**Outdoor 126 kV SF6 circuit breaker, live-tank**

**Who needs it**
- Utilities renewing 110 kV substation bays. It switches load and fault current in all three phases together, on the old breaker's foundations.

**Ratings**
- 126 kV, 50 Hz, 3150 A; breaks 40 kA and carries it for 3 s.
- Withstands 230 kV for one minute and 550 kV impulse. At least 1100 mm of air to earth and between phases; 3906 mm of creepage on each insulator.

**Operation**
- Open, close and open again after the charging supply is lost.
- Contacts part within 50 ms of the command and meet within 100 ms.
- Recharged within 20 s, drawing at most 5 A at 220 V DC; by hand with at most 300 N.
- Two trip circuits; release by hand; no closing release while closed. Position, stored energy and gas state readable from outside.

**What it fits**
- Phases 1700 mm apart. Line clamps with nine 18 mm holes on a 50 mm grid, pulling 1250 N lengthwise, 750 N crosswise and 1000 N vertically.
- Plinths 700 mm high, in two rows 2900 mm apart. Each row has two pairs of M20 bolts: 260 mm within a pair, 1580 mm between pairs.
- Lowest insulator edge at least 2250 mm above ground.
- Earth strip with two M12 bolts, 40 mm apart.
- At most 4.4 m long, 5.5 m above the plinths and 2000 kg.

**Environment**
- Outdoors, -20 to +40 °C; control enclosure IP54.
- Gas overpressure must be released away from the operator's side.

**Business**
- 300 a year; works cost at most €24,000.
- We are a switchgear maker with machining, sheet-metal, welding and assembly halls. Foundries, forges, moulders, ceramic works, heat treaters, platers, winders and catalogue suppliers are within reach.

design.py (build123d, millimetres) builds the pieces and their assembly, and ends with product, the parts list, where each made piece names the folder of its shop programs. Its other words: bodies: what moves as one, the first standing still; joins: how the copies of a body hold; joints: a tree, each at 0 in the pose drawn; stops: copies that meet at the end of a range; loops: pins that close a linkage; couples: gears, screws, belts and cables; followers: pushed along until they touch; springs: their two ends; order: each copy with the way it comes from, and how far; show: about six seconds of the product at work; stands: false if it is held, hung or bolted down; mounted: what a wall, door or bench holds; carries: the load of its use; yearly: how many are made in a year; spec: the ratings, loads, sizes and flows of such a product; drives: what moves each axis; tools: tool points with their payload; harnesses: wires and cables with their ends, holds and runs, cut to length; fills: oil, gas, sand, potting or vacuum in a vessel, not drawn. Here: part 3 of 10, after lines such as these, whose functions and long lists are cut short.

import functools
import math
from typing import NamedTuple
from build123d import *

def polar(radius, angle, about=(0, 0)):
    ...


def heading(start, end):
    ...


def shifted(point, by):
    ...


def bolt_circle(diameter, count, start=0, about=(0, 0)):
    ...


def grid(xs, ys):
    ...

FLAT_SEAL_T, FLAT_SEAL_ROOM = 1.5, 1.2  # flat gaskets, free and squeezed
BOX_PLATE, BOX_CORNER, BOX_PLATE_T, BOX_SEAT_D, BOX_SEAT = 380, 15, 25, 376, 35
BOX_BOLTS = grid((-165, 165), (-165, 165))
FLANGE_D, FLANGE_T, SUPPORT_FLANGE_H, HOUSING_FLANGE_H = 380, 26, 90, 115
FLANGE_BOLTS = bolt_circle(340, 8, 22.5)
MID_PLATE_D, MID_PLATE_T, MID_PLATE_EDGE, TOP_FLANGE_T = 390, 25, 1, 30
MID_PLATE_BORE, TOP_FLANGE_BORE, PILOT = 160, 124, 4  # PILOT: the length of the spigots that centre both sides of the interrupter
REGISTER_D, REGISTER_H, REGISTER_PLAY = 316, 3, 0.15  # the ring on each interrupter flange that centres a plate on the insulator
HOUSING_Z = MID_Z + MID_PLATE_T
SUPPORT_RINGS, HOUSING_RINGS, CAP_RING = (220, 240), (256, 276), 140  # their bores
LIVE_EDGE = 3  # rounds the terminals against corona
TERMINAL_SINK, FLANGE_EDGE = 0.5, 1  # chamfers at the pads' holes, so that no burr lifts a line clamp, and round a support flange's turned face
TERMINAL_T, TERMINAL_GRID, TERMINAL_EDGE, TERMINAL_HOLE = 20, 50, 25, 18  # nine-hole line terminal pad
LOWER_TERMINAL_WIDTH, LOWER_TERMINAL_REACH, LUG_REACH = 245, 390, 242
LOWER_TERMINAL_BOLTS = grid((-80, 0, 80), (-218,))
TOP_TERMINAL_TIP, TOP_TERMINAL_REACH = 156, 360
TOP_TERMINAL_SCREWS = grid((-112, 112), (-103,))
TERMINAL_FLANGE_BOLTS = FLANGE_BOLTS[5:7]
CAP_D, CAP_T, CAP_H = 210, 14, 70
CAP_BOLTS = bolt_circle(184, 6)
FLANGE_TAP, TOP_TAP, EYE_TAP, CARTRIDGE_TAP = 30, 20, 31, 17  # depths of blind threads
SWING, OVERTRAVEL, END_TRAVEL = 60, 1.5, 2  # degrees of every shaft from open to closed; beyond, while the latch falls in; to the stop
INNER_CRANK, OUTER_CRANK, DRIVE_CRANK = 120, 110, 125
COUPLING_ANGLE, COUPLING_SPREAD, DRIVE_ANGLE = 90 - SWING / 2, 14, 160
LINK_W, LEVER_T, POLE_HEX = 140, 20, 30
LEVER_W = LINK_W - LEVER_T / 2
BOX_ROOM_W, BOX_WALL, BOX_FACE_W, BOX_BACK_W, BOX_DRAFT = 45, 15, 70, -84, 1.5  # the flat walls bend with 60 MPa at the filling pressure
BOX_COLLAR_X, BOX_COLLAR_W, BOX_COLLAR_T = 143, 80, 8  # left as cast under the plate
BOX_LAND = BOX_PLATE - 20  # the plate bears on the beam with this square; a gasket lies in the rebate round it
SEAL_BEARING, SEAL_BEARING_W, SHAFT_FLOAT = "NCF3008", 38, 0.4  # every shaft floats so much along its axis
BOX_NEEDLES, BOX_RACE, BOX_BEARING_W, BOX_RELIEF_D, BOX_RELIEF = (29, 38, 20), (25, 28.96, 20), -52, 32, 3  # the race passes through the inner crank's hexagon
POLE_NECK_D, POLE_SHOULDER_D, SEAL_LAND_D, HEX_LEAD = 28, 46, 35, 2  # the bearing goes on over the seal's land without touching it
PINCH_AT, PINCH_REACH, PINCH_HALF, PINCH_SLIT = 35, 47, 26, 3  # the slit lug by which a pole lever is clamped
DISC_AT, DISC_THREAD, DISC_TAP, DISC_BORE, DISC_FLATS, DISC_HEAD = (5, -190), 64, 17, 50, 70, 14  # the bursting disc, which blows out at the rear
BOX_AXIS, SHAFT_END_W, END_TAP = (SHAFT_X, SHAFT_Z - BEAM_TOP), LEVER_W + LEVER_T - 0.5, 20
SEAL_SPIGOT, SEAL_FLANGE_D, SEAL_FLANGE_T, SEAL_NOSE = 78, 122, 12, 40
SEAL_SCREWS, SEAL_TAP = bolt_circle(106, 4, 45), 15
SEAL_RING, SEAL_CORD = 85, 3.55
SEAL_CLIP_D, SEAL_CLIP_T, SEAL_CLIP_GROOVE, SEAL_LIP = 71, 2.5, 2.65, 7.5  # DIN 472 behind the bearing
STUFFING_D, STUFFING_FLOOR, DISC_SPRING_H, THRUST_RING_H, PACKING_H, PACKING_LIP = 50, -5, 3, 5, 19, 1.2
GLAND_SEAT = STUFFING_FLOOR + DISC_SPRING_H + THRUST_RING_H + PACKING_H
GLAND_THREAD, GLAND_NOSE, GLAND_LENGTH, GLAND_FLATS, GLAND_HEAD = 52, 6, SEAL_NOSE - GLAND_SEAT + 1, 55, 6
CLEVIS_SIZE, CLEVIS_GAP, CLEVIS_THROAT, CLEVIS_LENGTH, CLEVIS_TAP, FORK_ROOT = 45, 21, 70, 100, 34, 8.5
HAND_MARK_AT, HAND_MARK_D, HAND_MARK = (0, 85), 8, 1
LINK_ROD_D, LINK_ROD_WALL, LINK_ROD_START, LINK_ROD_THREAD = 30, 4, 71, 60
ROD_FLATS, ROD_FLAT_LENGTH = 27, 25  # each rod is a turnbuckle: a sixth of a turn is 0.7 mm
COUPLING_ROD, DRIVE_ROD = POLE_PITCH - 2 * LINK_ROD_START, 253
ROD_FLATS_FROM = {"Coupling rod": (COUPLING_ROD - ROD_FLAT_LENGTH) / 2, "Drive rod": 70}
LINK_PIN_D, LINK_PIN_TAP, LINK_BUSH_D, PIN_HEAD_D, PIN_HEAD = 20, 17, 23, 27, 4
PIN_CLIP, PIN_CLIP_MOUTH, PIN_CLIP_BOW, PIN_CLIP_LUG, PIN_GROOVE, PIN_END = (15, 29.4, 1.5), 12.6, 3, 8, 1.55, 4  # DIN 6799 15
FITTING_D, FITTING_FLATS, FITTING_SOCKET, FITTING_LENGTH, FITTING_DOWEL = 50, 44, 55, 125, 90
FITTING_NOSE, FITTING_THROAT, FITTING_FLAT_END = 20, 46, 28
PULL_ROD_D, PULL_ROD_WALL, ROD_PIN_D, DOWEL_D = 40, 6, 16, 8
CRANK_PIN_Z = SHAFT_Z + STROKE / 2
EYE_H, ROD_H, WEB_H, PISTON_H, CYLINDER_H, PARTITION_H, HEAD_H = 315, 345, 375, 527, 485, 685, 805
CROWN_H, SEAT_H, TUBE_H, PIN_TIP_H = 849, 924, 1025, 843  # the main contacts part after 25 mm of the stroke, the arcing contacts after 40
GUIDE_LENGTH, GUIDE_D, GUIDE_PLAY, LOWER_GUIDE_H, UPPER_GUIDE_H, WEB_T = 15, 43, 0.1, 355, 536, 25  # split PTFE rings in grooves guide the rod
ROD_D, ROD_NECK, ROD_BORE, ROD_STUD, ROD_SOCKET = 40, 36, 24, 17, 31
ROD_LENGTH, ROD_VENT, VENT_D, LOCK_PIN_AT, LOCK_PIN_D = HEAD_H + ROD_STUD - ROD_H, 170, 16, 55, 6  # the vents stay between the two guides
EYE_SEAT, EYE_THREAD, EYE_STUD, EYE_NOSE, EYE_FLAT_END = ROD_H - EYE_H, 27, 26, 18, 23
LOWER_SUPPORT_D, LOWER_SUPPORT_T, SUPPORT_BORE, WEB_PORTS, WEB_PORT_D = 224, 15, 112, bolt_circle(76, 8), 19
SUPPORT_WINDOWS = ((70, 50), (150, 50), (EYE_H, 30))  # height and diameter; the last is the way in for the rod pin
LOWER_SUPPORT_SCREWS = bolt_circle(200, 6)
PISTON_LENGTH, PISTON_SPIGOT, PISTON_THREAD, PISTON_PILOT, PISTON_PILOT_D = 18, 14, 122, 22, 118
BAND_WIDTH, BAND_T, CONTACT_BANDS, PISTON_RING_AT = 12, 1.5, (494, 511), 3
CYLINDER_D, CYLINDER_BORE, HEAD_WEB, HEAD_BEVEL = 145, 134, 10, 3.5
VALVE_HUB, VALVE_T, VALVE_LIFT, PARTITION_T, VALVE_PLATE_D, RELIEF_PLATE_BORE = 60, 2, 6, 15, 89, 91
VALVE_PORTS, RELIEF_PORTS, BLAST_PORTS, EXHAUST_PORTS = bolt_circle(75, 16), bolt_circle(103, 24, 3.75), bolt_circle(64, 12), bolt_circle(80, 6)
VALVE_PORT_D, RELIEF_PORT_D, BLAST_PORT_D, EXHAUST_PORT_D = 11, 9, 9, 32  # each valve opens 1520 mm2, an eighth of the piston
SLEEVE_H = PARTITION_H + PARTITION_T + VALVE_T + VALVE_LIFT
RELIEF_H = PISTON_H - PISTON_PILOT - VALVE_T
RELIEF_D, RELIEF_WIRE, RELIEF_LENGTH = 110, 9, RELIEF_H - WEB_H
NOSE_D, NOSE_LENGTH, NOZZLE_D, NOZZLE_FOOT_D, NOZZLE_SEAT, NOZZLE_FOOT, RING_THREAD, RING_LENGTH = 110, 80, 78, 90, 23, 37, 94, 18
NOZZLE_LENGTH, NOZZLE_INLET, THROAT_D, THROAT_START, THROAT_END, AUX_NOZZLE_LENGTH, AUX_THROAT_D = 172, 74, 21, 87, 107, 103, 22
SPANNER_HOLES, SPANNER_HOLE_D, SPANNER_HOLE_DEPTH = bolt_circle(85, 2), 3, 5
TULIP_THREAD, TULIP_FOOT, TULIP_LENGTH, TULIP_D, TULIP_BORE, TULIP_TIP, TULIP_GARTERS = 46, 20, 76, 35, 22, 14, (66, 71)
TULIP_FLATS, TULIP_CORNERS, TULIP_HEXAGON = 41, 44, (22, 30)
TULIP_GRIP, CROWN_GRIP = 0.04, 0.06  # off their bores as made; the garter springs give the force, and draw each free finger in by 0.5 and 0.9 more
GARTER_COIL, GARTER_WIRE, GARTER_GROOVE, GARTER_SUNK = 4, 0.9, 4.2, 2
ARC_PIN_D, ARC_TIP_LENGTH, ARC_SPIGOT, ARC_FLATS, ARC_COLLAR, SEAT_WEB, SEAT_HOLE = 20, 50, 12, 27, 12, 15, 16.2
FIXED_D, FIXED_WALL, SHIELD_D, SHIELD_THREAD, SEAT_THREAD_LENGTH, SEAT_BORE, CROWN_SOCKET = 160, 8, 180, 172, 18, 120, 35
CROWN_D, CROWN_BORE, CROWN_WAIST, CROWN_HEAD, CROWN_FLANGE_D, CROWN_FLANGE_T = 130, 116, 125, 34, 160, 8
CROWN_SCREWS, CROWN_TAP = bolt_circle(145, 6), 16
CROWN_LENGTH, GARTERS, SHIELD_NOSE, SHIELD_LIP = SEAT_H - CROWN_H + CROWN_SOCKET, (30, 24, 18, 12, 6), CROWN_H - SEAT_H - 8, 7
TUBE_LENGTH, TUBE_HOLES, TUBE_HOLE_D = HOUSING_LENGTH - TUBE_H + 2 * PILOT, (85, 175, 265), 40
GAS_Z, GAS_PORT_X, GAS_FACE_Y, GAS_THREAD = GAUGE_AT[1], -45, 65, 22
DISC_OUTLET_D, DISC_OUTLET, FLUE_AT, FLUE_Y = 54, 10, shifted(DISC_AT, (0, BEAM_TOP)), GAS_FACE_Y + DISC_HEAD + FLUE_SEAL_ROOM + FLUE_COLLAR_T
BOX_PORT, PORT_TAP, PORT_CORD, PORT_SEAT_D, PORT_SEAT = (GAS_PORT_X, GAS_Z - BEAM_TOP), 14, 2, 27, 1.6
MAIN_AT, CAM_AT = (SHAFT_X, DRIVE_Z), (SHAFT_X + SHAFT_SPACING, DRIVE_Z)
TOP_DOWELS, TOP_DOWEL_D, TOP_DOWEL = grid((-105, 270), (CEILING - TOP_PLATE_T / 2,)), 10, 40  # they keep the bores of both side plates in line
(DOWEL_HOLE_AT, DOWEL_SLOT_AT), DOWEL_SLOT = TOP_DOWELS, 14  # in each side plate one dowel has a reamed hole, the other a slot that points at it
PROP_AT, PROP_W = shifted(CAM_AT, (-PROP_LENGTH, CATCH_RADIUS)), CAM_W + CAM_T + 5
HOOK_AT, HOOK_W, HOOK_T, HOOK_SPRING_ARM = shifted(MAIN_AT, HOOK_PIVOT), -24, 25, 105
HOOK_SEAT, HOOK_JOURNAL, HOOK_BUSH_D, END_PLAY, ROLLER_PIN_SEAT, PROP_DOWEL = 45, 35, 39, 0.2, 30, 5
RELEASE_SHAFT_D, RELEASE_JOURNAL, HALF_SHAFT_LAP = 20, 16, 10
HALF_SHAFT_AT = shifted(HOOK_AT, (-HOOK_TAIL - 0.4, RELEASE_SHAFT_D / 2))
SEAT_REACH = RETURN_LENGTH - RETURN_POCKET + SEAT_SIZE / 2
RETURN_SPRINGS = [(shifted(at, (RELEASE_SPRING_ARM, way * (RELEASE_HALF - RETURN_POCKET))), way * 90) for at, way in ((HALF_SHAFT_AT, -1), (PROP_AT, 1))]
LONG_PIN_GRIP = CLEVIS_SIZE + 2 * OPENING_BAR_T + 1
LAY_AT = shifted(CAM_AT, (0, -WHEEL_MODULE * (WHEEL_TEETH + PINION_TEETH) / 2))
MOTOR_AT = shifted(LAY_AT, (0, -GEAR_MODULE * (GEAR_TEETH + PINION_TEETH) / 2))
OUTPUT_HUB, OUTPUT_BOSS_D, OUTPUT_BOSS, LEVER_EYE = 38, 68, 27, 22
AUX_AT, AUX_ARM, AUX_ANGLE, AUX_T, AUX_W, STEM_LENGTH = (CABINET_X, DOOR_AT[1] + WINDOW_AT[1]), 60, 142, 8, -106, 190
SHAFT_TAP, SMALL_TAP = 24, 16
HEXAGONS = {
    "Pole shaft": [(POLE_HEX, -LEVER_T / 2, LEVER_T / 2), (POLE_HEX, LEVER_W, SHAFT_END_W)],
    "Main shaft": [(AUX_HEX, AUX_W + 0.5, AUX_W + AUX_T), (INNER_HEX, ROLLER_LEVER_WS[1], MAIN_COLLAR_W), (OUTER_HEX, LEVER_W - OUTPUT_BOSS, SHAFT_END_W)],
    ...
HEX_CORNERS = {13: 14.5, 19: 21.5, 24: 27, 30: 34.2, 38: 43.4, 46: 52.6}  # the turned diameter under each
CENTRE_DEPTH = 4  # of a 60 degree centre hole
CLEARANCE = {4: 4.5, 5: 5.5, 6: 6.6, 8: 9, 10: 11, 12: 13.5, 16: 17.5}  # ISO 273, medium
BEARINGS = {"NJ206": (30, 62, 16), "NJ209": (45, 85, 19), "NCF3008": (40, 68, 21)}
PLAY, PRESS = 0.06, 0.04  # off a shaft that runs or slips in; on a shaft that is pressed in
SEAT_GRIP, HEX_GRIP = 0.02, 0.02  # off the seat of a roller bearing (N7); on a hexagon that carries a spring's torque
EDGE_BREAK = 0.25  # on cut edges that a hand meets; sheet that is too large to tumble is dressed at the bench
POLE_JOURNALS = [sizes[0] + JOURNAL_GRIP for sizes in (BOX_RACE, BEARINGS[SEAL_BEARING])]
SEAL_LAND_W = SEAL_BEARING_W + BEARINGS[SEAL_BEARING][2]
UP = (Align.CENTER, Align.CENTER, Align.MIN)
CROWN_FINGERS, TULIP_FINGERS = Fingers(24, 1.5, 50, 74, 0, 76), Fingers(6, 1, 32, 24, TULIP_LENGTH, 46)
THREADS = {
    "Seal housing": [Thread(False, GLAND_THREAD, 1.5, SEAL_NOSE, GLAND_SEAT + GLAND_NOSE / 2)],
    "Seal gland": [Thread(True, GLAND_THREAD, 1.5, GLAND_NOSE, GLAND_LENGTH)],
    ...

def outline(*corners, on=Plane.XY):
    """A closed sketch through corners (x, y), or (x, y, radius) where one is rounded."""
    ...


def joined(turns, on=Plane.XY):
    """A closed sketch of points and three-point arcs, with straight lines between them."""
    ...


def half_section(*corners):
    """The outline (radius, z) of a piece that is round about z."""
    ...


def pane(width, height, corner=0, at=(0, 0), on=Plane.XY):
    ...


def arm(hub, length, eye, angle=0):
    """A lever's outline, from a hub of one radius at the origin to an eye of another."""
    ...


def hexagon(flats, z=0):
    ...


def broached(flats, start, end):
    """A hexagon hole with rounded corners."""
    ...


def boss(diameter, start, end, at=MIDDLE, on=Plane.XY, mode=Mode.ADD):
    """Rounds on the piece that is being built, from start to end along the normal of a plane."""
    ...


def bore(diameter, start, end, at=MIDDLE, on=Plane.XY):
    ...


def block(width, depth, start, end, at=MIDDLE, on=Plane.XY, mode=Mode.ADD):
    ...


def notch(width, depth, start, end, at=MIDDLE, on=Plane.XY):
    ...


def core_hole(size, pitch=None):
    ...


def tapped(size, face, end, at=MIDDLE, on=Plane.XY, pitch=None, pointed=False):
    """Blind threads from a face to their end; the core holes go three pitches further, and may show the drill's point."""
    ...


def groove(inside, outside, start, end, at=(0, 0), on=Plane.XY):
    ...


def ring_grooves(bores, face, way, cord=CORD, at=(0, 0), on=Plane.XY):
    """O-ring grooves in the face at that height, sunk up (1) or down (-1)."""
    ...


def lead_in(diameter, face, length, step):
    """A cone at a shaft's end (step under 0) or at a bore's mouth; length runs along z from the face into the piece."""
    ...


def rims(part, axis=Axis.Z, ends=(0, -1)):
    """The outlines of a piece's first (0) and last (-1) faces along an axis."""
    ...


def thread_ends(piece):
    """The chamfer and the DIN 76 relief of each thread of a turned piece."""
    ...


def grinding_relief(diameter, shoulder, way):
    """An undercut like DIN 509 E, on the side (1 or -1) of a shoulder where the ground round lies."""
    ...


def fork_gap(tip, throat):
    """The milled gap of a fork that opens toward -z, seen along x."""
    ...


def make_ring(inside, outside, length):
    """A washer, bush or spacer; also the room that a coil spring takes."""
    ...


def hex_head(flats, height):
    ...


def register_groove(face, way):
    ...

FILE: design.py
def middle_plate_shape():
    half = LOWER_TERMINAL_WIDTH / 2
    with BuildSketch() as shape:
        Circle(MID_PLATE_D / 2)
        add(outline((-half, 0), (-half, -LUG_REACH, 8), (half, -LUG_REACH, 8), (half, 0)))
        fillet(shape.vertices().filter_by_position(Axis.Y, -MID_PLATE_D / 2, -half), 20)
        Circle(MID_PLATE_BORE / 2, mode=Mode.SUBTRACT)
    return shape.sketch


def make_middle_plate():
    """Milled from plate; it carries the moving side and leads its current out to the lug."""
    with BuildPart() as plate:
        extrude(middle_plate_shape(), MID_PLATE_T)
        chamfer(plate.edges().filter_by(Plane.XY), MID_PLATE_EDGE)
        bore(CLEARANCE[16], 0, MID_PLATE_T, FLANGE_BOLTS)
        bore(16, 0, MID_PLATE_T, LOWER_TERMINAL_BOLTS)
        bore(10, 0, MID_PLATE_T, LOWER_SUPPORT_SCREWS)
        ring_grooves(SUPPORT_RINGS, 0, 1)
        ring_grooves(HOUSING_RINGS, MID_PLATE_T, -1)
        register_groove(MID_PLATE_T, -1)
    return plate.part


def pad_holes(reach):
    return grid((-TERMINAL_GRID, 0, TERMINAL_GRID), [TERMINAL_EDGE - reach + k * TERMINAL_GRID for k in range(3)])


def countersunk_pad_holes(pad, reach):
    bore(TERMINAL_HOLE, 0, TERMINAL_T, pad_holes(reach))
    chamfer(pad.edges(Select.LAST).filter_by(GeomType.CIRCLE), TERMINAL_SINK)


def make_lower_terminal():
    half, root = LOWER_TERMINAL_WIDTH / 2, -FLANGE_D / 2 - 4
    with BuildPart() as pad:
        extrude(outline((-half, root, 5), (-half, -LOWER_TERMINAL_REACH, 8), (half, -LOWER_TERMINAL_REACH, 8), (half, root, 5)), TERMINAL_T)
        fillet(pad.edges().filter_by(Plane.XY), LIVE_EDGE)
        countersunk_pad_holes(pad, LOWER_TERMINAL_REACH)
        bore(TERMINAL_HOLE, 0, TERMINAL_T, LOWER_TERMINAL_BOLTS)
    return pad.part


def make_top_terminal():
    tip = TOP_TERMINAL_TIP / 2
    with BuildPart() as pad:
        extrude(outline((-157, -84, 8), (-tip, -TOP_TERMINAL_REACH, 8), (tip, -TOP_TERMINAL_REACH, 8), (157, -84, 8)), TERMINAL_T)
        bore(CAP_D + 8, 0, TERMINAL_T)
        fillet(pad.edges().filter_by(Axis.Z).sort_by_distance((0, 0, 0))[:2], 8)
        fillet(pad.edges().filter_by(Plane.XY), LIVE_EDGE)
        countersunk_pad_holes(pad, TOP_TERMINAL_REACH)
        bore(TERMINAL_HOLE, 0, TERMINAL_T, TERMINAL_FLANGE_BOLTS)
        bore(CLEARANCE[12], 0, TERMINAL_T, TOP_TERMINAL_SCREWS)
    return pad.part


def make_top_flange():
    """Turned and drilled; the fixed side is welded into the recess under it."""
    rim, hole, top = MID_PLATE_D / 2, TOP_FLANGE_BORE / 2, TOP_FLANGE_T
    with BuildPart() as flange:
        revolve(half_section((hole, 0), (rim, 0, 2), (rim, top, 9), (hole, top)), Axis.Z)
        bore(FIXED_D + 0.2, 0, PILOT)
        bore(CLEARANCE[16], 0, top, FLANGE_BOLTS)
        tapped(10, top, top - TOP_TAP, CAP_BOLTS)
        tapped(12, top, top - TOP_TAP, TOP_TERMINAL_SCREWS)
        ring_grooves(HOUSING_RINGS, 0, 1)
        register_groove(0, 1)
        ring_grooves([CAP_RING], top, -1)
    return flange.part


CAP_HOLLOW = [(15, 0), (18, 52, 5), (62, 20, 6), (63, 0)]


def top_cap_form():
    """The hollow cone as cast."""
    rim = CAP_D / 2
    with BuildPart() as form:
        revolve(half_section((0, 0), *CAP_HOLLOW, (rim, 0), (rim - 0.5, CAP_T, 2), (77, CAP_T, 3), (76, 26, 8), (22, CAP_H, 4), (0, CAP_H)), Axis.Z)
    return form.part


def make_top_cap():
    """Its boss takes the lifting eye above and the adsorbent below."""
    with BuildPart() as cap:
        add(top_cap_form())
        bore(CLEARANCE[10], 0, CAP_T, CAP_BOLTS)
        tapped(16, CAP_H, CAP_H - EYE_TAP)
        tapped(10, 0, CARTRIDGE_TAP)
    return cap.part


def make_adsorbent():
    with BuildPart() as cartridge:
        boss(110, -110, 0)
        fillet(cartridge.edges().filter_by(GeomType.CIRCLE), 6)
        boss(10, 0, 15)
    return cartridge.part


# ======== Crank box and rotary seal


def box_half(corners, width, corner):
    """One side of the crank box or of its room, drafted from the parting at y = 0."""
    with BuildPart() as half:
        extrude(outline(*corners, on=Plane.XZ), width, taper=BOX_DRAFT)
        fillet(half.edges().group_by(Axis.Y)[0], corner)
    return half.part


BOX_BOSSES = {"seal": (BOX_AXIS, SEAL_FLANGE_D + 6, BOX_FACE_W), "bearing": (BOX_AXIS, 66, BOX_BACK_W), "port": (BOX_PORT, 42, -GAS_FACE_Y), "disc": (DISC_AT, 84, -GAS_FACE_Y)}  # place, diameter, face


def box_side(*bosses):
    """One half of the body under the plate, with its collar and bosses."""
    edge = BOX_COLLAR_W * math.tan(math.radians(BOX_DRAFT)) - BOX_COLLAR_T
    with BuildPart() as side:
        add(box_half([(-95, 20), (-95, -255, 40), (60, -255, 40), (159, -195, 40), (159, -115, 40), (95, -65, 20), (95, 20)], BOX_ROOM_W + BOX_WALL, 10))
        extrude(outline((0, -BOX_COLLAR_T), (0, 10), (-BOX_COLLAR_W, 10), (-BOX_COLLAR_W, edge), on=Plane.YZ), BOX_COLLAR_X, both=True)
        fillet([e for e in side.edges() if -BOX_COLLAR_T < e.center().Z < edge and abs(e.center().X) < BOX_COLLAR_X - 8 and e.center().Y < -1], 6)
        for (x, z), diameter, face in map(BOX_BOSSES.get, bosses):
            with Locations(Location((x, 0, z), (90, 0, 0))):
                Cone(diameter / 2 + 2, diameter / 2, abs(face), align=UP)
            fillet([e for e in side.edges(Select.NEW) if e.center().Y < -1], 3)
    return side.part


def crank_box_form():
    """The body as cast."""
    with BuildPart() as form:
        add(box_side("bearing", "port", "disc"))
        with Locations(Location((BOX_AXIS[0], 0, BOX_AXIS[1]), (90, 0, 0))):  # the seal's boss runs out into the rear half
            Cone(BOX_BOSSES["seal"][1] / 2 + 2, BOX_BOSSES["bearing"][1] / 2, BOX_ROOM_W, align=UP)
        mirror(about=Plane.XZ, mode=Mode.REPLACE)
        add(box_side("seal"))
    return form.part


def crank_box_room(top=BOX_SEAT + 25):
    with BuildPart() as room:
        add(box_half([(-86, top), (-86, -246, 31), (57, -246, 31), (150, -190, 31), (150, -119, 31), (86, -69, 29), (86, top)], BOX_ROOM_W, 6))
        mirror(about=Plane.XZ)
    return room.part


def make_crank_box():
    """Sand-cast with one core; plate, bosses and bores are machined."""
    _, seat, width = BOX_NEEDLES
    with BuildPart() as box:
        extrude(pane(BOX_PLATE, BOX_PLATE, BOX_CORNER, on=Plane.XY.offset(FLAT_SEAL_ROOM)), BOX_PLATE_T - FLAT_SEAL_ROOM)
        chamfer(rims(box, ends=(-1,)), EDGE_BREAK)
        add(crank_box_form())
        block(BOX_LAND, BOX_LAND, 0, BOX_PLATE_T)
        boss(BOX_SEAT_D, BOX_PLATE_T, BOX_SEAT)
        add(crank_box_room(), mode=Mode.SUBTRACT)
        bore(SEAL_SPIGOT, 0, BOX_FACE_W, [BOX_AXIS], Plane.XZ)
        bore(seat - SEAT_GRIP, BOX_BEARING_W - width, 0, [BOX_AXIS], Plane.XZ)
        bore(BOX_RELIEF_D, BOX_BEARING_W - width - BOX_RELIEF, 0, [BOX_AXIS], Plane.XZ)
        tapped(8, BOX_FACE_W, BOX_FACE_W - SEAL_TAP, [shifted(BOX_AXIS, spot) for spot in SEAL_SCREWS], Plane.XZ)
        ring_grooves([SEAL_RING], BOX_FACE_W, -1, SEAL_CORD, BOX_AXIS, Plane.XZ)
        bore(GAS_THREAD, -GAS_FACE_Y, 0, [BOX_PORT], Plane.XZ)
        bore(PORT_SEAT_D, -GAS_FACE_Y, PORT_SEAT - GAS_FACE_Y, [BOX_PORT], Plane.XZ)
        bore(DISC_BORE, -GAS_FACE_Y, 0, [DISC_AT], Plane.XZ)
        bore(DISC_THREAD, -GAS_FACE_Y, DISC_TAP - GAS_FACE_Y, [DISC_AT], Plane.XZ)
        bore(16, 0, BOX_SEAT, FLANGE_BOLTS)
        bore(CLEARANCE[16], 0, BOX_PLATE_T, BOX_BOLTS)
        ring_grooves(SUPPORT_RINGS, BOX_SEAT, -1)
    return box.part


def make_box_gasket():
    """Cut from EPDM sheet; it keeps the rain out of the beam."""
    with BuildPart() as gasket:
        extrude(pane(BOX_PLATE, BOX_PLATE, BOX_CORNER), FLAT_SEAL_T)
        notch(BOX_LAND, BOX_LAND, 0, FLAT_SEAL_T)
    return gasket.part


def make_bursting_disc():
    """A foil in a screw-in holder, which seals with its own ring on z = 0."""
    with BuildPart() as holder:
        add(hex_head(DISC_FLATS, DISC_HEAD))
        boss(DISC_THREAD, 2 - DISC_TAP, 0)
        boss(DISC_OUTLET_D, DISC_HEAD, DISC_HEAD + DISC_OUTLET)
        bore(DISC_BORE, -DISC_TAP, DISC_HEAD + DISC_OUTLET)
        boss(DISC_BORE, 0, 0.5)
    return holder.part


def hexagon_seat(flats, corners, start, end):
    """A hexagon that is milled on a turned diameter."""
    with BuildPart() as seat:
        boss(corners, start, end)
        extrude(hexagon(flats, start), end - start, mode=Mode.INTERSECT)
    return seat.part


def hexagon_fit(flats):
    """A shaft's size across flats: the large hubs of the drive are warmed and drawn on tight on the bench, the others slip on."""
    return flats + HEX_GRIP if flats > POLE_HEX else flats - PLAY


def hexagon_seats(piece):
    for flats, start, end in HEXAGONS[piece]:
        add(hexagon_seat(hexagon_fit(flats), HEX_CORNERS[flats], start, end))


def make_pole_shaft():
    """Turned, with milled hexagons; hardened and ground. It gets its bearings, housing and packing on the bench, and slides into the box with them."""
    rear, front = POLE_JOURNALS
    with BuildPart() as shaft:
        boss(rear, BOX_BEARING_W - BOX_RACE[2], BOX_BEARING_W)
        boss(POLE_NECK_D, BOX_BEARING_W, -LEVER_T / 2)
        boss(POLE_SHOULDER_D, LEVER_T / 2, SEAL_BEARING_W)
        boss(front, SEAL_BEARING_W, SEAL_LAND_W)
        boss(SEAL_LAND_D, SEAL_LAND_W, LEVER_W)
        hexagon_seats("Pole shaft")
        chamfer(shaft.edges().group_by(Axis.Z)[0], 1)
        lead_in(front, SEAL_LAND_W, -1, -1)
        lead_in(SEAL_LAND_D, LEVER_W, -2.5, (HEX_CORNERS[POLE_HEX] - SEAL_LAND_D) / 2)  # for the packing
        lead_in(HEX_CORNERS[POLE_HEX], -LEVER_T / 2, HEX_LEAD, -HEX_LEAD)
        lead_in(HEX_CORNERS[POLE_HEX], SHAFT_END_W, -HEX_LEAD, -HEX_LEAD)
        grinding_relief(rear, BOX_BEARING_W, -1)
        grinding_relief(front, SEAL_BEARING_W, 1)
        grinding_relief(SEAL_LAND_D, SEAL_LAND_W, 1)
        tapped(10, SHAFT_END_W, SHAFT_END_W - END_TAP, pointed=True)
    return shaft.part


def make_crank_spacer():
    """Pressed into the box after the needle bearing; it leads the shaft in, and the inner crank runs against its end."""
    with BuildPart() as spacer:
        add(make_ring(BOX_NEEDLES[0] + 1, BOX_NEEDLES[1] + PRESS, -BOX_BEARING_W - LEVER_T / 2 - SHAFT_FLOAT))
        chamfer(spacer.edges().group_by(Axis.Z)[0], 0.5)
    return spacer.part


def lever(flats, hub, thickness, eyes, eye_radius, hole):
    """Cut from plate, with a broached hexagon and reamed eyes at (length, angle)."""
    with BuildPart() as body:
        for length, angle in eyes:
            extrude(arm(hub, length, eye_radius, angle), thickness)
        broached(flats, 0, thickness)
        bore(hole, 0, thickness, [polar(*eye) for eye in eyes])
    return body.part


def make_inner_crank():
    return lever(POLE_HEX, 28, LEVER_T, [(INNER_CRANK, 180 - SWING / 2)], 17, ROD_PIN_D)


def make_seal_housing():
    """Turned; the bearing lies between a shoulder and a circlip, the stuffing box outside it."""
    inner, mouth, (_, seat, width) = SEAL_BEARING_W - BOX_FACE_W, GLAND_SEAT + GLAND_NOSE / 2, BEARINGS[SEAL_BEARING]
    with BuildPart() as housing:
        boss(SEAL_SPIGOT - PLAY, inner - SEAL_LIP, 0)
        boss(SEAL_FLANGE_D, 0, SEAL_FLANGE_T)
        boss(68, 0, SEAL_NOSE)
        chamfer(housing.edges().group_by(Axis.Z)[0] + housing.edges().group_by(Axis.Z)[-1], 1)
        bore(37, inner, SEAL_NOSE)
        bore(seat - SEAT_GRIP, inner - SEAL_LIP, inner + width)
        groove(seat - 1, SEAL_CLIP_D, inner - SEAL_CLIP_GROOVE, inner)
        bore(seat - 8, inner, inner + width + 1)
        bore(STUFFING_D, STUFFING_FLOOR, SEAL_NOSE)
        bore(GLAND_THREAD, mouth, SEAL_NOSE)
        thread_ends("Seal housing")
        lead_in(STUFFING_D, mouth, -1, 0.25)
        lead_in(seat - SEAT_GRIP, inner - SEAL_LIP, 1, 0.5)
        bore(CLEARANCE[8], 0, SEAL_FLANGE_T, SEAL_SCREWS)
    return housing.part


def make_thrust_ring():
    return make_ring(35.4, STUFFING_D - 0.1, THRUST_RING_H)


def make_seal_gland():
    """Its plain nose follows the packing into the stuffing box."""
    with BuildPart() as gland:
        boss(STUFFING_D - 0.1, 0, GLAND_NOSE)
        boss(GLAND_THREAD, GLAND_NOSE, GLAND_LENGTH)
        add(hexagon_seat(GLAND_FLATS, 62, GLAND_LENGTH, GLAND_LENGTH + GLAND_HEAD))
        thread_ends("Seal gland")
        Hole(35.4 / 2)
    return gland.part


PULL_ROD_LENGTH = HOUSING_Z + EYE_H - CRANK_PIN_Z - 2 * FITTING_SOCKET
PULL_ROD_DOWELS = (FITTING_DOWEL - FITTING_SOCKET, PULL_ROD_LENGTH - FITTING_DOWEL + FITTING_SOCKET)

def make_insulating_rod():
    """Sawn glass-epoxy tube, cross-drilled."""
    with BuildPart() as rod:
        add(make_ring(PULL_ROD_D - 2 * PULL_ROD_WALL, PULL_ROD_D, PULL_ROD_LENGTH))
        bore(DOWEL_D, -PULL_ROD_D, PULL_ROD_D, grid((0,), PULL_ROD_DOWELS), Plane.XZ)
    return rod.part


def fitting_flat(side, tip=-FITTING_NOSE):
    """What is milled off one cheek of a rod fitting, seen along x."""
    near, far = side * FITTING_FLATS / 2, side * (FITTING_FLATS / 2 + 20)
    return [(far, FITTING_FLAT_END), (near, FITTING_FLAT_END, FORK_ROOT), (near, tip), (far, tip)]


def fitting_blank():
    with BuildPart() as blank:
        revolve(half_section((0, -FITTING_NOSE), (FITTING_D / 2, -FITTING_NOSE, 5), (FITTING_D / 2, FITTING_LENGTH, 3), (0, FITTING_LENGTH)), Axis.Z)
        bore(PULL_ROD_D + 0.1, FITTING_SOCKET, FITTING_LENGTH)
        lead_in(PULL_ROD_D + 0.1, FITTING_LENGTH, -2, 1)
    return blank.part


def make_rod_fitting():
    """A turned socket with a milled fork; the origin is on the pin."""
    with BuildPart() as fitting:
        add(fitting_blank())
        for corners in (fork_gap(-FITTING_NOSE, FITTING_THROAT), fitting_flat(-1), fitting_flat(1)):
            extrude(outline(*corners, on=Plane.YZ), FITTING_D, both=True, mode=Mode.SUBTRACT)
        bore(ROD_PIN_D, -FITTING_D, FITTING_D, on=Plane.XZ)
        bore(DOWEL_D, -FITTING_D, FITTING_D, [(0, FITTING_DOWEL)], Plane.XZ)
    return fitting.part


def make_rod_pin():
    with BuildPart() as pin:
        boss(22, 0, 3)
        boss(ROD_PIN_D - PLAY, -FITTING_FLATS - 4, 0)
        chamfer(pin.edges().group_by(Axis.Z)[0], 0.8)
        groove(15.2, ROD_PIN_D, -FITTING_FLATS - 1.1, -FITTING_FLATS)  # DIN 471
        grinding_relief(ROD_PIN_D - PLAY, 0, -1)
    return pin.part


# ======== Interrupter, moving side


def guide_groove(low):
    groove(ROD_D, GUIDE_D, low - 0.1, low + GUIDE_LENGTH + 0.1)


def band_groove(low):
    groove(CYLINDER_BORE - 2 * BAND_T, CYLINDER_BORE, low - 0.1, low + BAND_WIDTH + 0.1)


SUPPORT_OUTSIDE = [(82, LOWER_SUPPORT_T, 6), (78.5, 200, 60), (73, 280, 60), (72, 335)]  # as cast
SUPPORT_INSIDE = [(60, WEB_H - WEB_T, 6), (62, 280, 60), (69, 200, 60), (71, -PILOT)]
SUPPORT_HEAD = [(66, 355), (66, CONTACT_BANDS[0] - 8), ((CYLINDER_BORE - 1) / 2, CONTACT_BANDS[0] - 6), ((CYLINDER_BORE - 1) / 2, PISTON_H)]  # turned


def make_lower_support():
    """A cored casting with gas windows, turned and silvered at foot and head; it takes the current from the contact bands to the middle plate."""
    rim, spigot, lip, thread = LOWER_SUPPORT_D / 2, (MID_PLATE_BORE - PLAY) / 2, (ROD_D + 1) / 2, THREADS["Lower support"][0]
    foot = [(71, -PILOT), (spigot, -PILOT), (spigot, 0), (rim, 0), (rim, LOWER_SUPPORT_T)]
    room = [(SUPPORT_BORE / 2, PISTON_H), (SUPPORT_BORE / 2, WEB_H), (lip, WEB_H), (lip, WEB_H - WEB_T)]
    with BuildPart() as support:
        revolve(half_section(*foot, *SUPPORT_OUTSIDE, *SUPPORT_HEAD, *room, *SUPPORT_INSIDE), Axis.Z)
        lead_in(2 * spigot, -PILOT, 1, -1)
        bore(PISTON_PILOT_D, RELIEF_H - VALVE_LIFT, PISTON_H)  # its ledge ends the relief plate's lift
        bore(thread.d, thread.start, thread.end)
        thread_ends("Lower support")
        guide_groove(LOWER_GUIDE_H)
        for low in CONTACT_BANDS:
            band_groove(low)
        bore(CLEARANCE[10], 0, LOWER_SUPPORT_T, LOWER_SUPPORT_SCREWS)
        bore(WEB_PORT_D, WEB_H - WEB_T, WEB_H, WEB_PORTS)
        for height, diameter in SUPPORT_WINDOWS:
            bore(diameter, -rim, rim, [(0, height)], Plane.XZ)
    return support.part


def make_piston():
    """A turned disc that carries no current: refill ports on the inner circle, which also take the pin spanner, and relief ports on the outer."""
    clip = PISTON_LENGTH + VALVE_T + VALVE_LIFT
    with BuildPart() as piston:
        boss(CYLINDER_BORE - 1, 0, PISTON_LENGTH)
        chamfer(piston.edges().group_by(Axis.Z)[-1], 1)
        boss(PISTON_THREAD, -PISTON_SPIGOT, 0)
        boss(PISTON_PILOT_D - PLAY, -PISTON_PILOT, 0)
        boss(VALVE_HUB, 0, clip + 5)
        chamfer(piston.edges().group_by(Axis.Z)[0] + piston.edges().group_by(Axis.Z)[-1], 0.8)
        thread_ends("Piston")
        Hole((ROD_D + 1) / 2)
        guide_groove(UPPER_GUIDE_H - PISTON_H)
        band_groove(PISTON_RING_AT)
        groove(57, VALVE_HUB, clip, clip + 2.15)  # DIN 471
        bore(VALVE_PORT_D, -PISTON_PILOT, PISTON_LENGTH, VALVE_PORTS)
        bore(RELIEF_PORT_D, -PISTON_PILOT, PISTON_LENGTH, RELIEF_PORTS)
    return piston.part


def make_contact_band():
    """A strip of arched louvres, wrapped round the lower support in its groove."""
    floor, crest, t = CYLINDER_BORE / 2 - BAND_T, CYLINDER_BORE / 2, 0.3
    with BuildPart() as band:
        revolve(joined([[(floor + t, 0), (crest, BAND_WIDTH / 2), (floor + t, BAND_WIDTH)], [(floor, BAND_WIDTH), (crest - t, BAND_WIDTH / 2), (floor, 0)]], Plane.XZ), Axis.Z, 358)
    return band.part


def make_valve_plate():
    """Refill and transfer valves: laser-cut and lapped."""
    return make_ring(VALVE_HUB + 0.4, VALVE_PLATE_D, VALVE_T)


def make_relief_plate():
    return make_ring(RELIEF_PLATE_BORE, PISTON_PILOT_D - 0.4, VALVE_T)


def make_relief_spring():
    """760 N: the relief plate lifts at 0.5 MPa, so only when an arc stops the throat. With no arc the puffer has 0.35 MPa over the filling as the throat clears."""
    return make_ring(RELIEF_D - 2 * RELIEF_WIRE, RELIEF_D, RELIEF_LENGTH)


def make_actuating_rod():
    """Turned from tube and ground; gas from the arc leaves through its side vents."""
    with BuildPart() as rod:
        boss(ROD_D - GUIDE_PLAY, 0, PARTITION_H - ROD_H)
        boss(ROD_NECK, 0, ROD_LENGTH)
        lead_in(ROD_D - GUIDE_PLAY, 0, 3, -1)
        Hole(ROD_BORE / 2)
        bore(EYE_THREAD, 0, ROD_SOCKET)
        thread_ends("Actuating rod")
        for across in (Plane.XZ, Plane.YZ):
            bore(VENT_D, -ROD_D, ROD_D, [(0, ROD_VENT)], across)
        bore(LOCK_PIN_D, -ROD_D, ROD_D, [(0, LOCK_PIN_AT)], Plane.YZ)
    return rod.part


def rod_eye_blank():
    r, cone, centre = ROD_BORE / 2 - 0.2, EYE_SEAT + ROD_VENT + VENT_D / 4, CENTRE_DEPTH * math.tan(math.pi / 6)
    tip = [(r, cone - 14), (4, cone), (centre, cone), (0, cone - CENTRE_DEPTH)]
    with BuildPart() as blank:
        revolve(half_section((0, -EYE_NOSE), (19.5, -EYE_NOSE, 4), (19.5, EYE_SEAT), (r, EYE_SEAT), *tip), Axis.Z)
        boss(EYE_THREAD, EYE_SEAT, EYE_SEAT + EYE_STUD)
        thread_ends("Rod eye")
    return blank.part


def make_rod_eye():
    """Screwed into the actuating rod and pinned; its cone turns the gas out through the vents. The origin is on the rod pin."""
    with BuildPart() as eye:
        add(rod_eye_blank())
        notch(ROD_D, 12, -EYE_NOSE, EYE_FLAT_END, grid((0,), (-LEVER_T / 2 - 6, LEVER_T / 2 + 6)))
        bore(ROD_PIN_D, -ROD_D, ROD_D, on=Plane.XZ)
        bore(LOCK_PIN_D, -ROD_D, ROD_D, [(0, EYE_SEAT + LOCK_PIN_AT)], Plane.YZ)
    return eye.part


def make_partition():
    """Parts the puffer chamber from the heating chamber."""
    with BuildPart() as disc:
        boss(CYLINDER_BORE - 0.1, 0, PARTITION_T)
        chamfer(disc.edges().filter_by(GeomType.CIRCLE), 1)
        boss(VALVE_HUB, 0, SLEEVE_H - PARTITION_H)
        Hole((ROD_NECK + 0.1) / 2)
        bore(VALVE_PORT_D, 0, PARTITION_T, VALVE_PORTS)
    return disc.part


def make_chamber_sleeve():
    """Spaces the partition from the moving contact; its collar stops the transfer valve."""
    with BuildPart() as sleeve:
        boss(46, 0, HEAD_H - HEAD_WEB - SLEEVE_H)
        boss(VALVE_HUB + 9, 0, 5)
        Hole((ROD_NECK + 0.1) / 2)
    return sleeve.part


def make_puffer_cylinder():
    """Turned from tube, and bevelled for the weld to the moving contact; the bore is silvered for the contact bands."""
    length, r, rim = HEAD_H - CYLINDER_H, CYLINDER_BORE / 2, CYLINDER_D / 2
    with BuildPart() as cylinder:
        revolve(half_section((r, 4), (r + 1.5, 0), (rim, 0, LIVE_EDGE), (rim, length), (r, length)), Axis.Z)
        lead_in(CYLINDER_D, length, -HEAD_BEVEL, -HEAD_BEVEL)
    return cylinder.part


def make_moving_contact():
    """The cylinder's head and the main contact: turned, drilled, welded on and silvered. Its web ends at z = 0."""
    rim, spigot, nose, seat, hole, thread = CYLINDER_D / 2, (CYLINDER_BORE - PLAY) / 2, NOSE_D / 2, NOZZLE_FOOT_D / 2, (ROD_NECK + 0.1) / 2, THREADS["Moving contact"][0]
    outside = [(spigot, -HEAD_WEB), (spigot, 0), (rim, 0), (rim, 7, 4), (nose, 14, 6), (nose, NOSE_LENGTH, 5)]
    inside = [(seat, NOSE_LENGTH), (seat, NOZZLE_SEAT), (NOZZLE_INLET / 2, NOZZLE_SEAT), (NOZZLE_INLET / 2, 0), (hole, 0), (hole, -HEAD_WEB)]
    with BuildPart() as contact:
        revolve(half_section(*outside, *inside), Axis.Z)
        lead_in(2 * spigot, -HEAD_WEB, 1, -1)
        bore(thread.d, thread.start, thread.end)
        thread_ends("Moving contact")
        bore(BLAST_PORT_D, -HEAD_WEB, 0, BLAST_PORTS)
    return contact.part


def slits(fingers):
    """Parts a ring into fingers: the cuts that a slitting saw leaves."""
    count, width, saw, reach, tip, root = fingers
    with BuildSketch(Plane.XZ) as path:
        with Locations((reach, (tip + root) / 2)):
            SlotCenterToCenter(abs(tip - root), saw, rotation=90)
    cut = extrude(path.sketch, width / 2, both=True, mode=Mode.PRIVATE)
    with PolarLocations(0, count, 180 / count):
        add(cut, mode=Mode.SUBTRACT)


def garter_grooves(diameter, levels):
    for z in levels:
        groove(diameter - 2 * GARTER_SUNK, diameter, z - GARTER_GROOVE / 2, z + GARTER_GROOVE / 2)


def make_arcing_tulip():
    """Turned, with a hexagon by which it is screwed tight, and slit into six springy fingers; two garter springs, each pulling with 55 N, press each on the pin with 65 N."""
    foot, head, top, (low, high) = TULIP_THREAD / 2, TULIP_D / 2, TULIP_LENGTH, TULIP_HEXAGON
    finger = [(16, TULIP_FOOT), (16, top - 16), (head, top - 14), (head, top), (TULIP_BORE / 2, top), (TULIP_BORE / 2, top - 12), (13, top - 16)]
    with BuildPart() as tulip:
        boss(TULIP_CORNERS, TULIP_FOOT, low)
        add(hexagon_seat(TULIP_FLATS, TULIP_CORNERS, low, high))
        Hole(13)
        revolve(half_section((13, 0), (foot, 0), (foot, TULIP_FOOT), *finger), Axis.Z)
        bore(ROD_NECK, 0, TULIP_FOOT)
        thread_ends("Arcing tulip")
        garter_grooves(TULIP_D, TULIP_GARTERS)
        slits(TULIP_FINGERS)
    return tulip.part


def make_tulip_tip():
    """Pressed, sintered and infiltrated; one is brazed on each finger of the tulip."""
    head, root, grip, span = TULIP_D / 2, TULIP_BORE / 2, (ARC_PIN_D - TULIP_GRIP) / 2, 360 / TULIP_FINGERS.count
    apex = (TULIP_FINGERS.slit / 2 / math.sin(math.radians(span / 2)), 0)
    with BuildPart() as tip:
        revolve(half_section((root, 0), (head, 0), (head, TULIP_TIP, 3), (grip, TULIP_TIP, 4), (grip, 3)).rotate(Axis.Z, 180), Axis.Z)
        extrude(outline(apex, polar(TULIP_D, -span / 2, apex), polar(TULIP_D, span / 2, apex)), TULIP_TIP, mode=Mode.INTERSECT)
    return tip.part


def make_auxiliary_nozzle():
    foot, room, throat, top = TULIP_THREAD / 2, core_hole(TULIP_THREAD, 1.5) / 2, AUX_THROAT_D / 2, AUX_NOZZLE_LENGTH
    inside = [(throat, top), (throat, top - 8), (throat + 2.5, top - 8), (room, top - 11), (room, TULIP_FOOT + 4), (foot, TULIP_FOOT + 4)]
    with BuildPart() as nozzle:
        revolve(half_section((foot, 0), (27, 0), (27, top, 10), *inside), Axis.Z)
        thread_ends("Auxiliary nozzle")
    return nozzle.part


def make_main_nozzle():
    """Heating channel, throat and diffuser."""
    foot, body, throat = NOZZLE_FOOT_D / 2 - 0.05, NOZZLE_D / 2, THROAT_D / 2
    outside = [(foot, 0), (foot, NOZZLE_FOOT), (body, NOZZLE_FOOT), (body, NOZZLE_LENGTH, 3)]
    inside = [(31, NOZZLE_LENGTH), (throat, THROAT_END), (throat, THROAT_START + 1.2), (throat + 2, THROAT_START), (32, THROAT_START, 12), (32, 20), (NOZZLE_INLET / 2, 5), (NOZZLE_INLET / 2, 0)]
    with BuildPart() as nozzle:
        revolve(half_section(*outside, *inside), Axis.Z)
    return nozzle.part


def make_nozzle_ring():
    with BuildPart() as ring:
        add(make_ring(NOZZLE_D + 0.2, RING_THREAD, RING_LENGTH))
        thread_ends("Nozzle ring")
        bore(SPANNER_HOLE_D, RING_LENGTH - SPANNER_HOLE_DEPTH, RING_LENGTH, SPANNER_HOLES)
    return ring.part


# ======== Interrupter, fixed side


def make_support_tube():
    """Faced tube with gas holes, welded between the top flange and the contact seat."""
    with BuildPart() as tube:
        add(make_ring(FIXED_D - 2 * FIXED_WALL, FIXED_D, TUBE_LENGTH))
        lead_in(FIXED_D, 0, 4, -4)  # weld bevel
        bore(TUBE_HOLE_D, -FIXED_D, FIXED_D, grid((0,), TUBE_HOLES), Plane.XZ)
    return tube.part


def make_contact_seat():
    """Turned, and silvered where the crown is bolted on; its pierced web is the bracket of the arcing pin."""
    length, thread, socket = TUBE_H - SEAT_H, SEAT_THREAD_LENGTH, CROWN_SOCKET
    with BuildPart() as seat:
        revolve(half_section((0, thread), (SHIELD_D / 2, thread), (SHIELD_D / 2, socket, 20), (FIXED_D / 2, socket + 30), (FIXED_D / 2, length - PILOT), (0, length - PILOT)), Axis.Z)
        boss(SHIELD_THREAD, 0, thread)
        boss(FIXED_D - 2 * FIXED_WALL - 0.4, thread, length)
        chamfer(seat.edges().group_by(Axis.Z)[-1], 1)
        bore(CROWN_FLANGE_D + 1, 0, socket - CROWN_FLANGE_T)
        bore(CROWN_FLANGE_D, 0, socket)
        bore(SEAT_BORE, 0, length - SEAT_WEB)
        bore(SEAT_HOLE, 0, length)
        thread_ends("Contact seat")
        bore(EXHAUST_PORT_D, 0, length, EXHAUST_PORTS)
        tapped(6, socket, socket + CROWN_TAP, CROWN_SCREWS)
    return seat.part


def make_finger_crown():
    """Turned with a flange, slit into long springy fingers and silvered; five garter springs, each pulling with 50 N, press each finger with 55 N."""
    rim, waist, flange, root, grip, neck = CROWN_D / 2, CROWN_WAIST / 2, (CROWN_FLANGE_D - REGISTER_PLAY) / 2, CROWN_BORE / 2, (NOSE_D - CROWN_GRIP) / 2, CROWN_LENGTH - CROWN_FLANGE_T
    outside = [(rim, 0, 3), (rim, CROWN_HEAD), (waist, CROWN_HEAD), (waist, neck), (flange, neck), (flange, CROWN_LENGTH)]
    with BuildPart() as crown:
        revolve(half_section((root, 0), *outside, (root, CROWN_LENGTH), (root, 18), (grip, 10), (grip, 6)), Axis.Z)
        lead_in(2 * flange, CROWN_LENGTH, -1, -1)
        garter_grooves(CROWN_D, GARTERS)
        bore(CLEARANCE[6], neck, CROWN_LENGTH, CROWN_SCREWS)
        slits(CROWN_FINGERS)
    return crown.part


def make_contact_shield():
    """Rounds off the field at the fingers' tips; z = 0 is the seat's end."""
    lip, rim, thread = SHIELD_NOSE + SHIELD_LIP, SHIELD_D / 2, THREADS["Contact shield"][0]
    wall = core_hole(thread.d, thread.pitch) / 2
    with BuildPart() as shield:
        revolve(half_section((rim, thread.start), (wall, thread.start), (wall, lip, 8), (61, lip, 3), (61, SHIELD_NOSE, 3), (rim, SHIELD_NOSE, 14)), Axis.Z)
        bore(thread.d, thread.start, thread.end)
        thread_ends("Contact shield")
    return shield.part


ARC_SHANK_LENGTH = TUBE_H - SEAT_WEB - PIN_TIP_H - ARC_TIP_LENGTH


def make_arcing_pin():
    """The shank; its collar bears under the seat's web at z = 0."""
    with BuildPart() as pin:
        boss(ARC_PIN_D, -ARC_SHANK_LENGTH, 0)
        add(hexagon_seat(ARC_FLATS, 30, -ARC_COLLAR, 0))
        boss(16, 0, THREADS["Arcing pin"][0].start)
        thread_ends("Arcing pin")
        bore(ARC_SPIGOT, -ARC_SHANK_LENGTH, ARC_SPIGOT + 1 - ARC_SHANK_LENGTH)
        lead_in(ARC_SPIGOT, -ARC_SHANK_LENGTH, 0.5, 0.5)
    return pin.part


def make_arcing_tip():
    """Sintered and turned; brazed into the shank."""
    with BuildPart() as tip:
        revolve(half_section((0, 0), (ARC_PIN_D / 2, 0, 8), (ARC_PIN_D / 2, ARC_TIP_LENGTH), (0, ARC_TIP_LENGTH)), Axis.Z)
        boss(ARC_SPIGOT - 0.1, ARC_TIP_LENGTH, ARC_TIP_LENGTH + ARC_SPIGOT)
        chamfer(tip.edges().group_by(Axis.Z)[-1], 0.5)
    return tip.part


# ======== Linkage in the beam


def clamp_lug():
    extrude(outline((0, -PINCH_HALF), (0, PINCH_HALF), (-PINCH_REACH, PINCH_HALF, 2), (-PINCH_REACH, -PINCH_HALF, 2)), LEVER_T)


def pinched(blank):
    """A pole lever slips onto its shaft by hand; a bolt across the slit then closes its hexagon."""
    bolt = [(-PINCH_AT, LEVER_T / 2)]
    with BuildPart() as body:
        add(blank)
        bore(CLEARANCE[10], -PINCH_HALF, 0, bolt, Plane.XZ)
        bore(10, 0, PINCH_HALF, bolt, Plane.XZ)
        notch(PINCH_REACH, PINCH_SLIT, 0, LEVER_T, [(-PINCH_REACH / 2, 0)])
    return body.part


def outer_lever_blank():
    with BuildPart() as body:
        extrude(arm(32, OUTER_CRANK, LEVER_EYE, COUPLING_SPREAD), LEVER_T)
        clamp_lug()
        broached(POLE_HEX, 0, LEVER_T)
        bore(LINK_BUSH_D, 0, LEVER_T, [polar(OUTER_CRANK, COUPLING_SPREAD)])
    return body.part


def make_outer_lever():
    """Lies one way up on the left pole and the other way up on the right."""
    return pinched(outer_lever_blank())


MIDDLE_LEVER_ANGLE = 120
MIDDLE_LEVER_EYES = [polar(length, angle - MIDDLE_LEVER_ANGLE) for length, angle in ((OUTER_CRANK, COUPLING_ANGLE - COUPLING_SPREAD), (OUTER_CRANK, COUPLING_ANGLE + COUPLING_SPREAD), (DRIVE_CRANK, DRIVE_ANGLE))]


def middle_lever_blank():
    (right, left, drive), between = MIDDLE_LEVER_EYES, COUPLING_ANGLE - MIDDLE_LEVER_ANGLE
    with BuildPart() as body:
        for eye in MIDDLE_LEVER_EYES:
            extrude(arm(34, math.hypot(*eye), LEVER_EYE, heading((0, 0), eye)), LEVER_T)
        extrude(outline((0, 0), right, polar(LEVER_EYE, between, right), polar(LEVER_EYE, between, left), left), LEVER_T)
        fillet(body.edges().filter_by(Axis.Z).sort_by_distance(polar(45, (heading((0, 0), drive) + heading((0, 0), left)) / 2))[0], 20)
        clamp_lug()
        broached(POLE_HEX, 0, LEVER_T)
        bore(LINK_BUSH_D, 0, LEVER_T, MIDDLE_LEVER_EYES)
    return body.part


def make_middle_lever():
    return pinched(middle_lever_blank())


def make_clevis():
    """Milled from square bar and tapped M30 x 2; the origin is on the pin."""
    half = CLEVIS_SIZE / 2
    with BuildPart() as clevis:
        extrude(joined([[(-half, 0), (0, -half), (half, 0)], [(half, CLEVIS_LENGTH)], [(-half, CLEVIS_LENGTH)]], Plane.XZ), half, both=True)
        extrude(outline(*fork_gap(-half, CLEVIS_THROAT), on=Plane.YZ), half, both=True, mode=Mode.SUBTRACT)
        bore(LINK_PIN_D, -half, half, on=Plane.XZ)
        tapped(LINK_ROD_D, CLEVIS_LENGTH, CLEVIS_LENGTH - CLEVIS_TAP, pitch=2)
    return clevis.part


def make_left_hand_clevis():
    """Tapped M30 x 2 left-hand; a spot on its cheek tells it from the other."""
    with BuildPart() as clevis:
        add(make_clevis())
        bore(HAND_MARK_D, CLEVIS_SIZE / 2 - HAND_MARK, CLEVIS_SIZE / 2, [HAND_MARK_AT], Plane.XZ)
    return clevis.part


def link_rod(piece, length):
    """Tube with two spanner flats, threaded M30 x 2: right-hand at z = 0, and left-hand at its far end."""
    with BuildPart() as rod:
        add(make_ring(LINK_ROD_D - 2 * LINK_ROD_WALL, LINK_ROD_D, length))
        thread_ends(piece)
        notch(LINK_ROD_D, 10, ROD_FLATS_FROM[piece], ROD_FLATS_FROM[piece] + ROD_FLAT_LENGTH, bolt_circle(ROD_FLATS + 10, 2, 90))
    return rod.part


def make_coupling_rod():
    return link_rod("Coupling rod", COUPLING_ROD)


def make_drive_rod():
    return link_rod("Drive rod", DRIVE_ROD)


def make_link_pin():
    """A hardened pin with a head, kept in by a screw and washer."""
    with BuildPart() as pin:
        boss(PIN_HEAD_D, -PIN_HEAD, 0)
        boss(LINK_PIN_D - PLAY, 0, CLEVIS_SIZE)
        chamfer(pin.edges().group_by(Axis.Z)[-1], 1)
        grinding_relief(LINK_PIN_D - PLAY, 0, 1)
        tapped(8, CLEVIS_SIZE, CLEVIS_SIZE - LINK_PIN_TAP, pointed=True)
    return pin.part


def make_long_link_pin():
    """It goes in from the front, wherever the drive stands, and takes a clip from the side; its head has a thread for a puller."""
    with BuildPart() as pin:
        boss(PIN_HEAD_D, 0, PIN_HEAD)
        boss(LINK_PIN_D - PLAY, -LONG_PIN_GRIP - PIN_END, 0)
        chamfer(pin.edges().group_by(Axis.Z)[0] + pin.edges().group_by(Axis.Z)[-1], 0.8)
        grinding_relief(LINK_PIN_D - PLAY, 0, -1)
        groove(PIN_CLIP[0], LINK_PIN_D, -LONG_PIN_GRIP - PIN_GROOVE, -LONG_PIN_GRIP)
        tapped(8, PIN_HEAD, PIN_HEAD - SMALL_TAP, pointed=True)
    return pin.part


# ======== Spring drive: frame

ON_PLATE = Plane.XY.shift_origin((-MAIN_AT[0], -MAIN_AT[1], 0))  # the side plates have their origin on the main shaft
PLATE_BEARINGS = ((MAIN_AT, "NJ209"), (CAM_AT, "NJ209"), (LAY_AT, "NJ206"))
RELEASE_SEATS = [polar(SEAT_REACH, angle, foot) for foot, angle in RETURN_SPRINGS]
PLATE_FITS = ((HOOK_BUSH_D, [HOOK_AT]), (RELEASE_JOURNAL + 2, [HALF_SHAFT_AT, PROP_AT]), (TOP_DOWEL_D, [DOWEL_HOLE_AT]))
BEARING_LIP, EDGE_TAP, LIMIT_TAP, DOWEL_SUNK = 5, 23, 12, 18


class SidePlate(NamedTuple):
    """The level of its inner face, its outline and window, its own plain and tapped through holes by size, and the heights of the saddles on its left edge."""

    inner: float
    corners: list
    window: tuple
    holes: dict
    threads: dict
    saddles: tuple


def open_slot(x, width, edge, top):
    """The corners of a slot that runs up from a plate's lower edge."""
    return [(x - width / 2, edge, 3), (x - width / 2, top, 9), (x + width / 2, top, 9), (x + width / 2, edge, 3)]


AUX_EDGE, MOTOR_EDGE = AUX_AT[1] - 45, MOTOR_AT[1] - 60
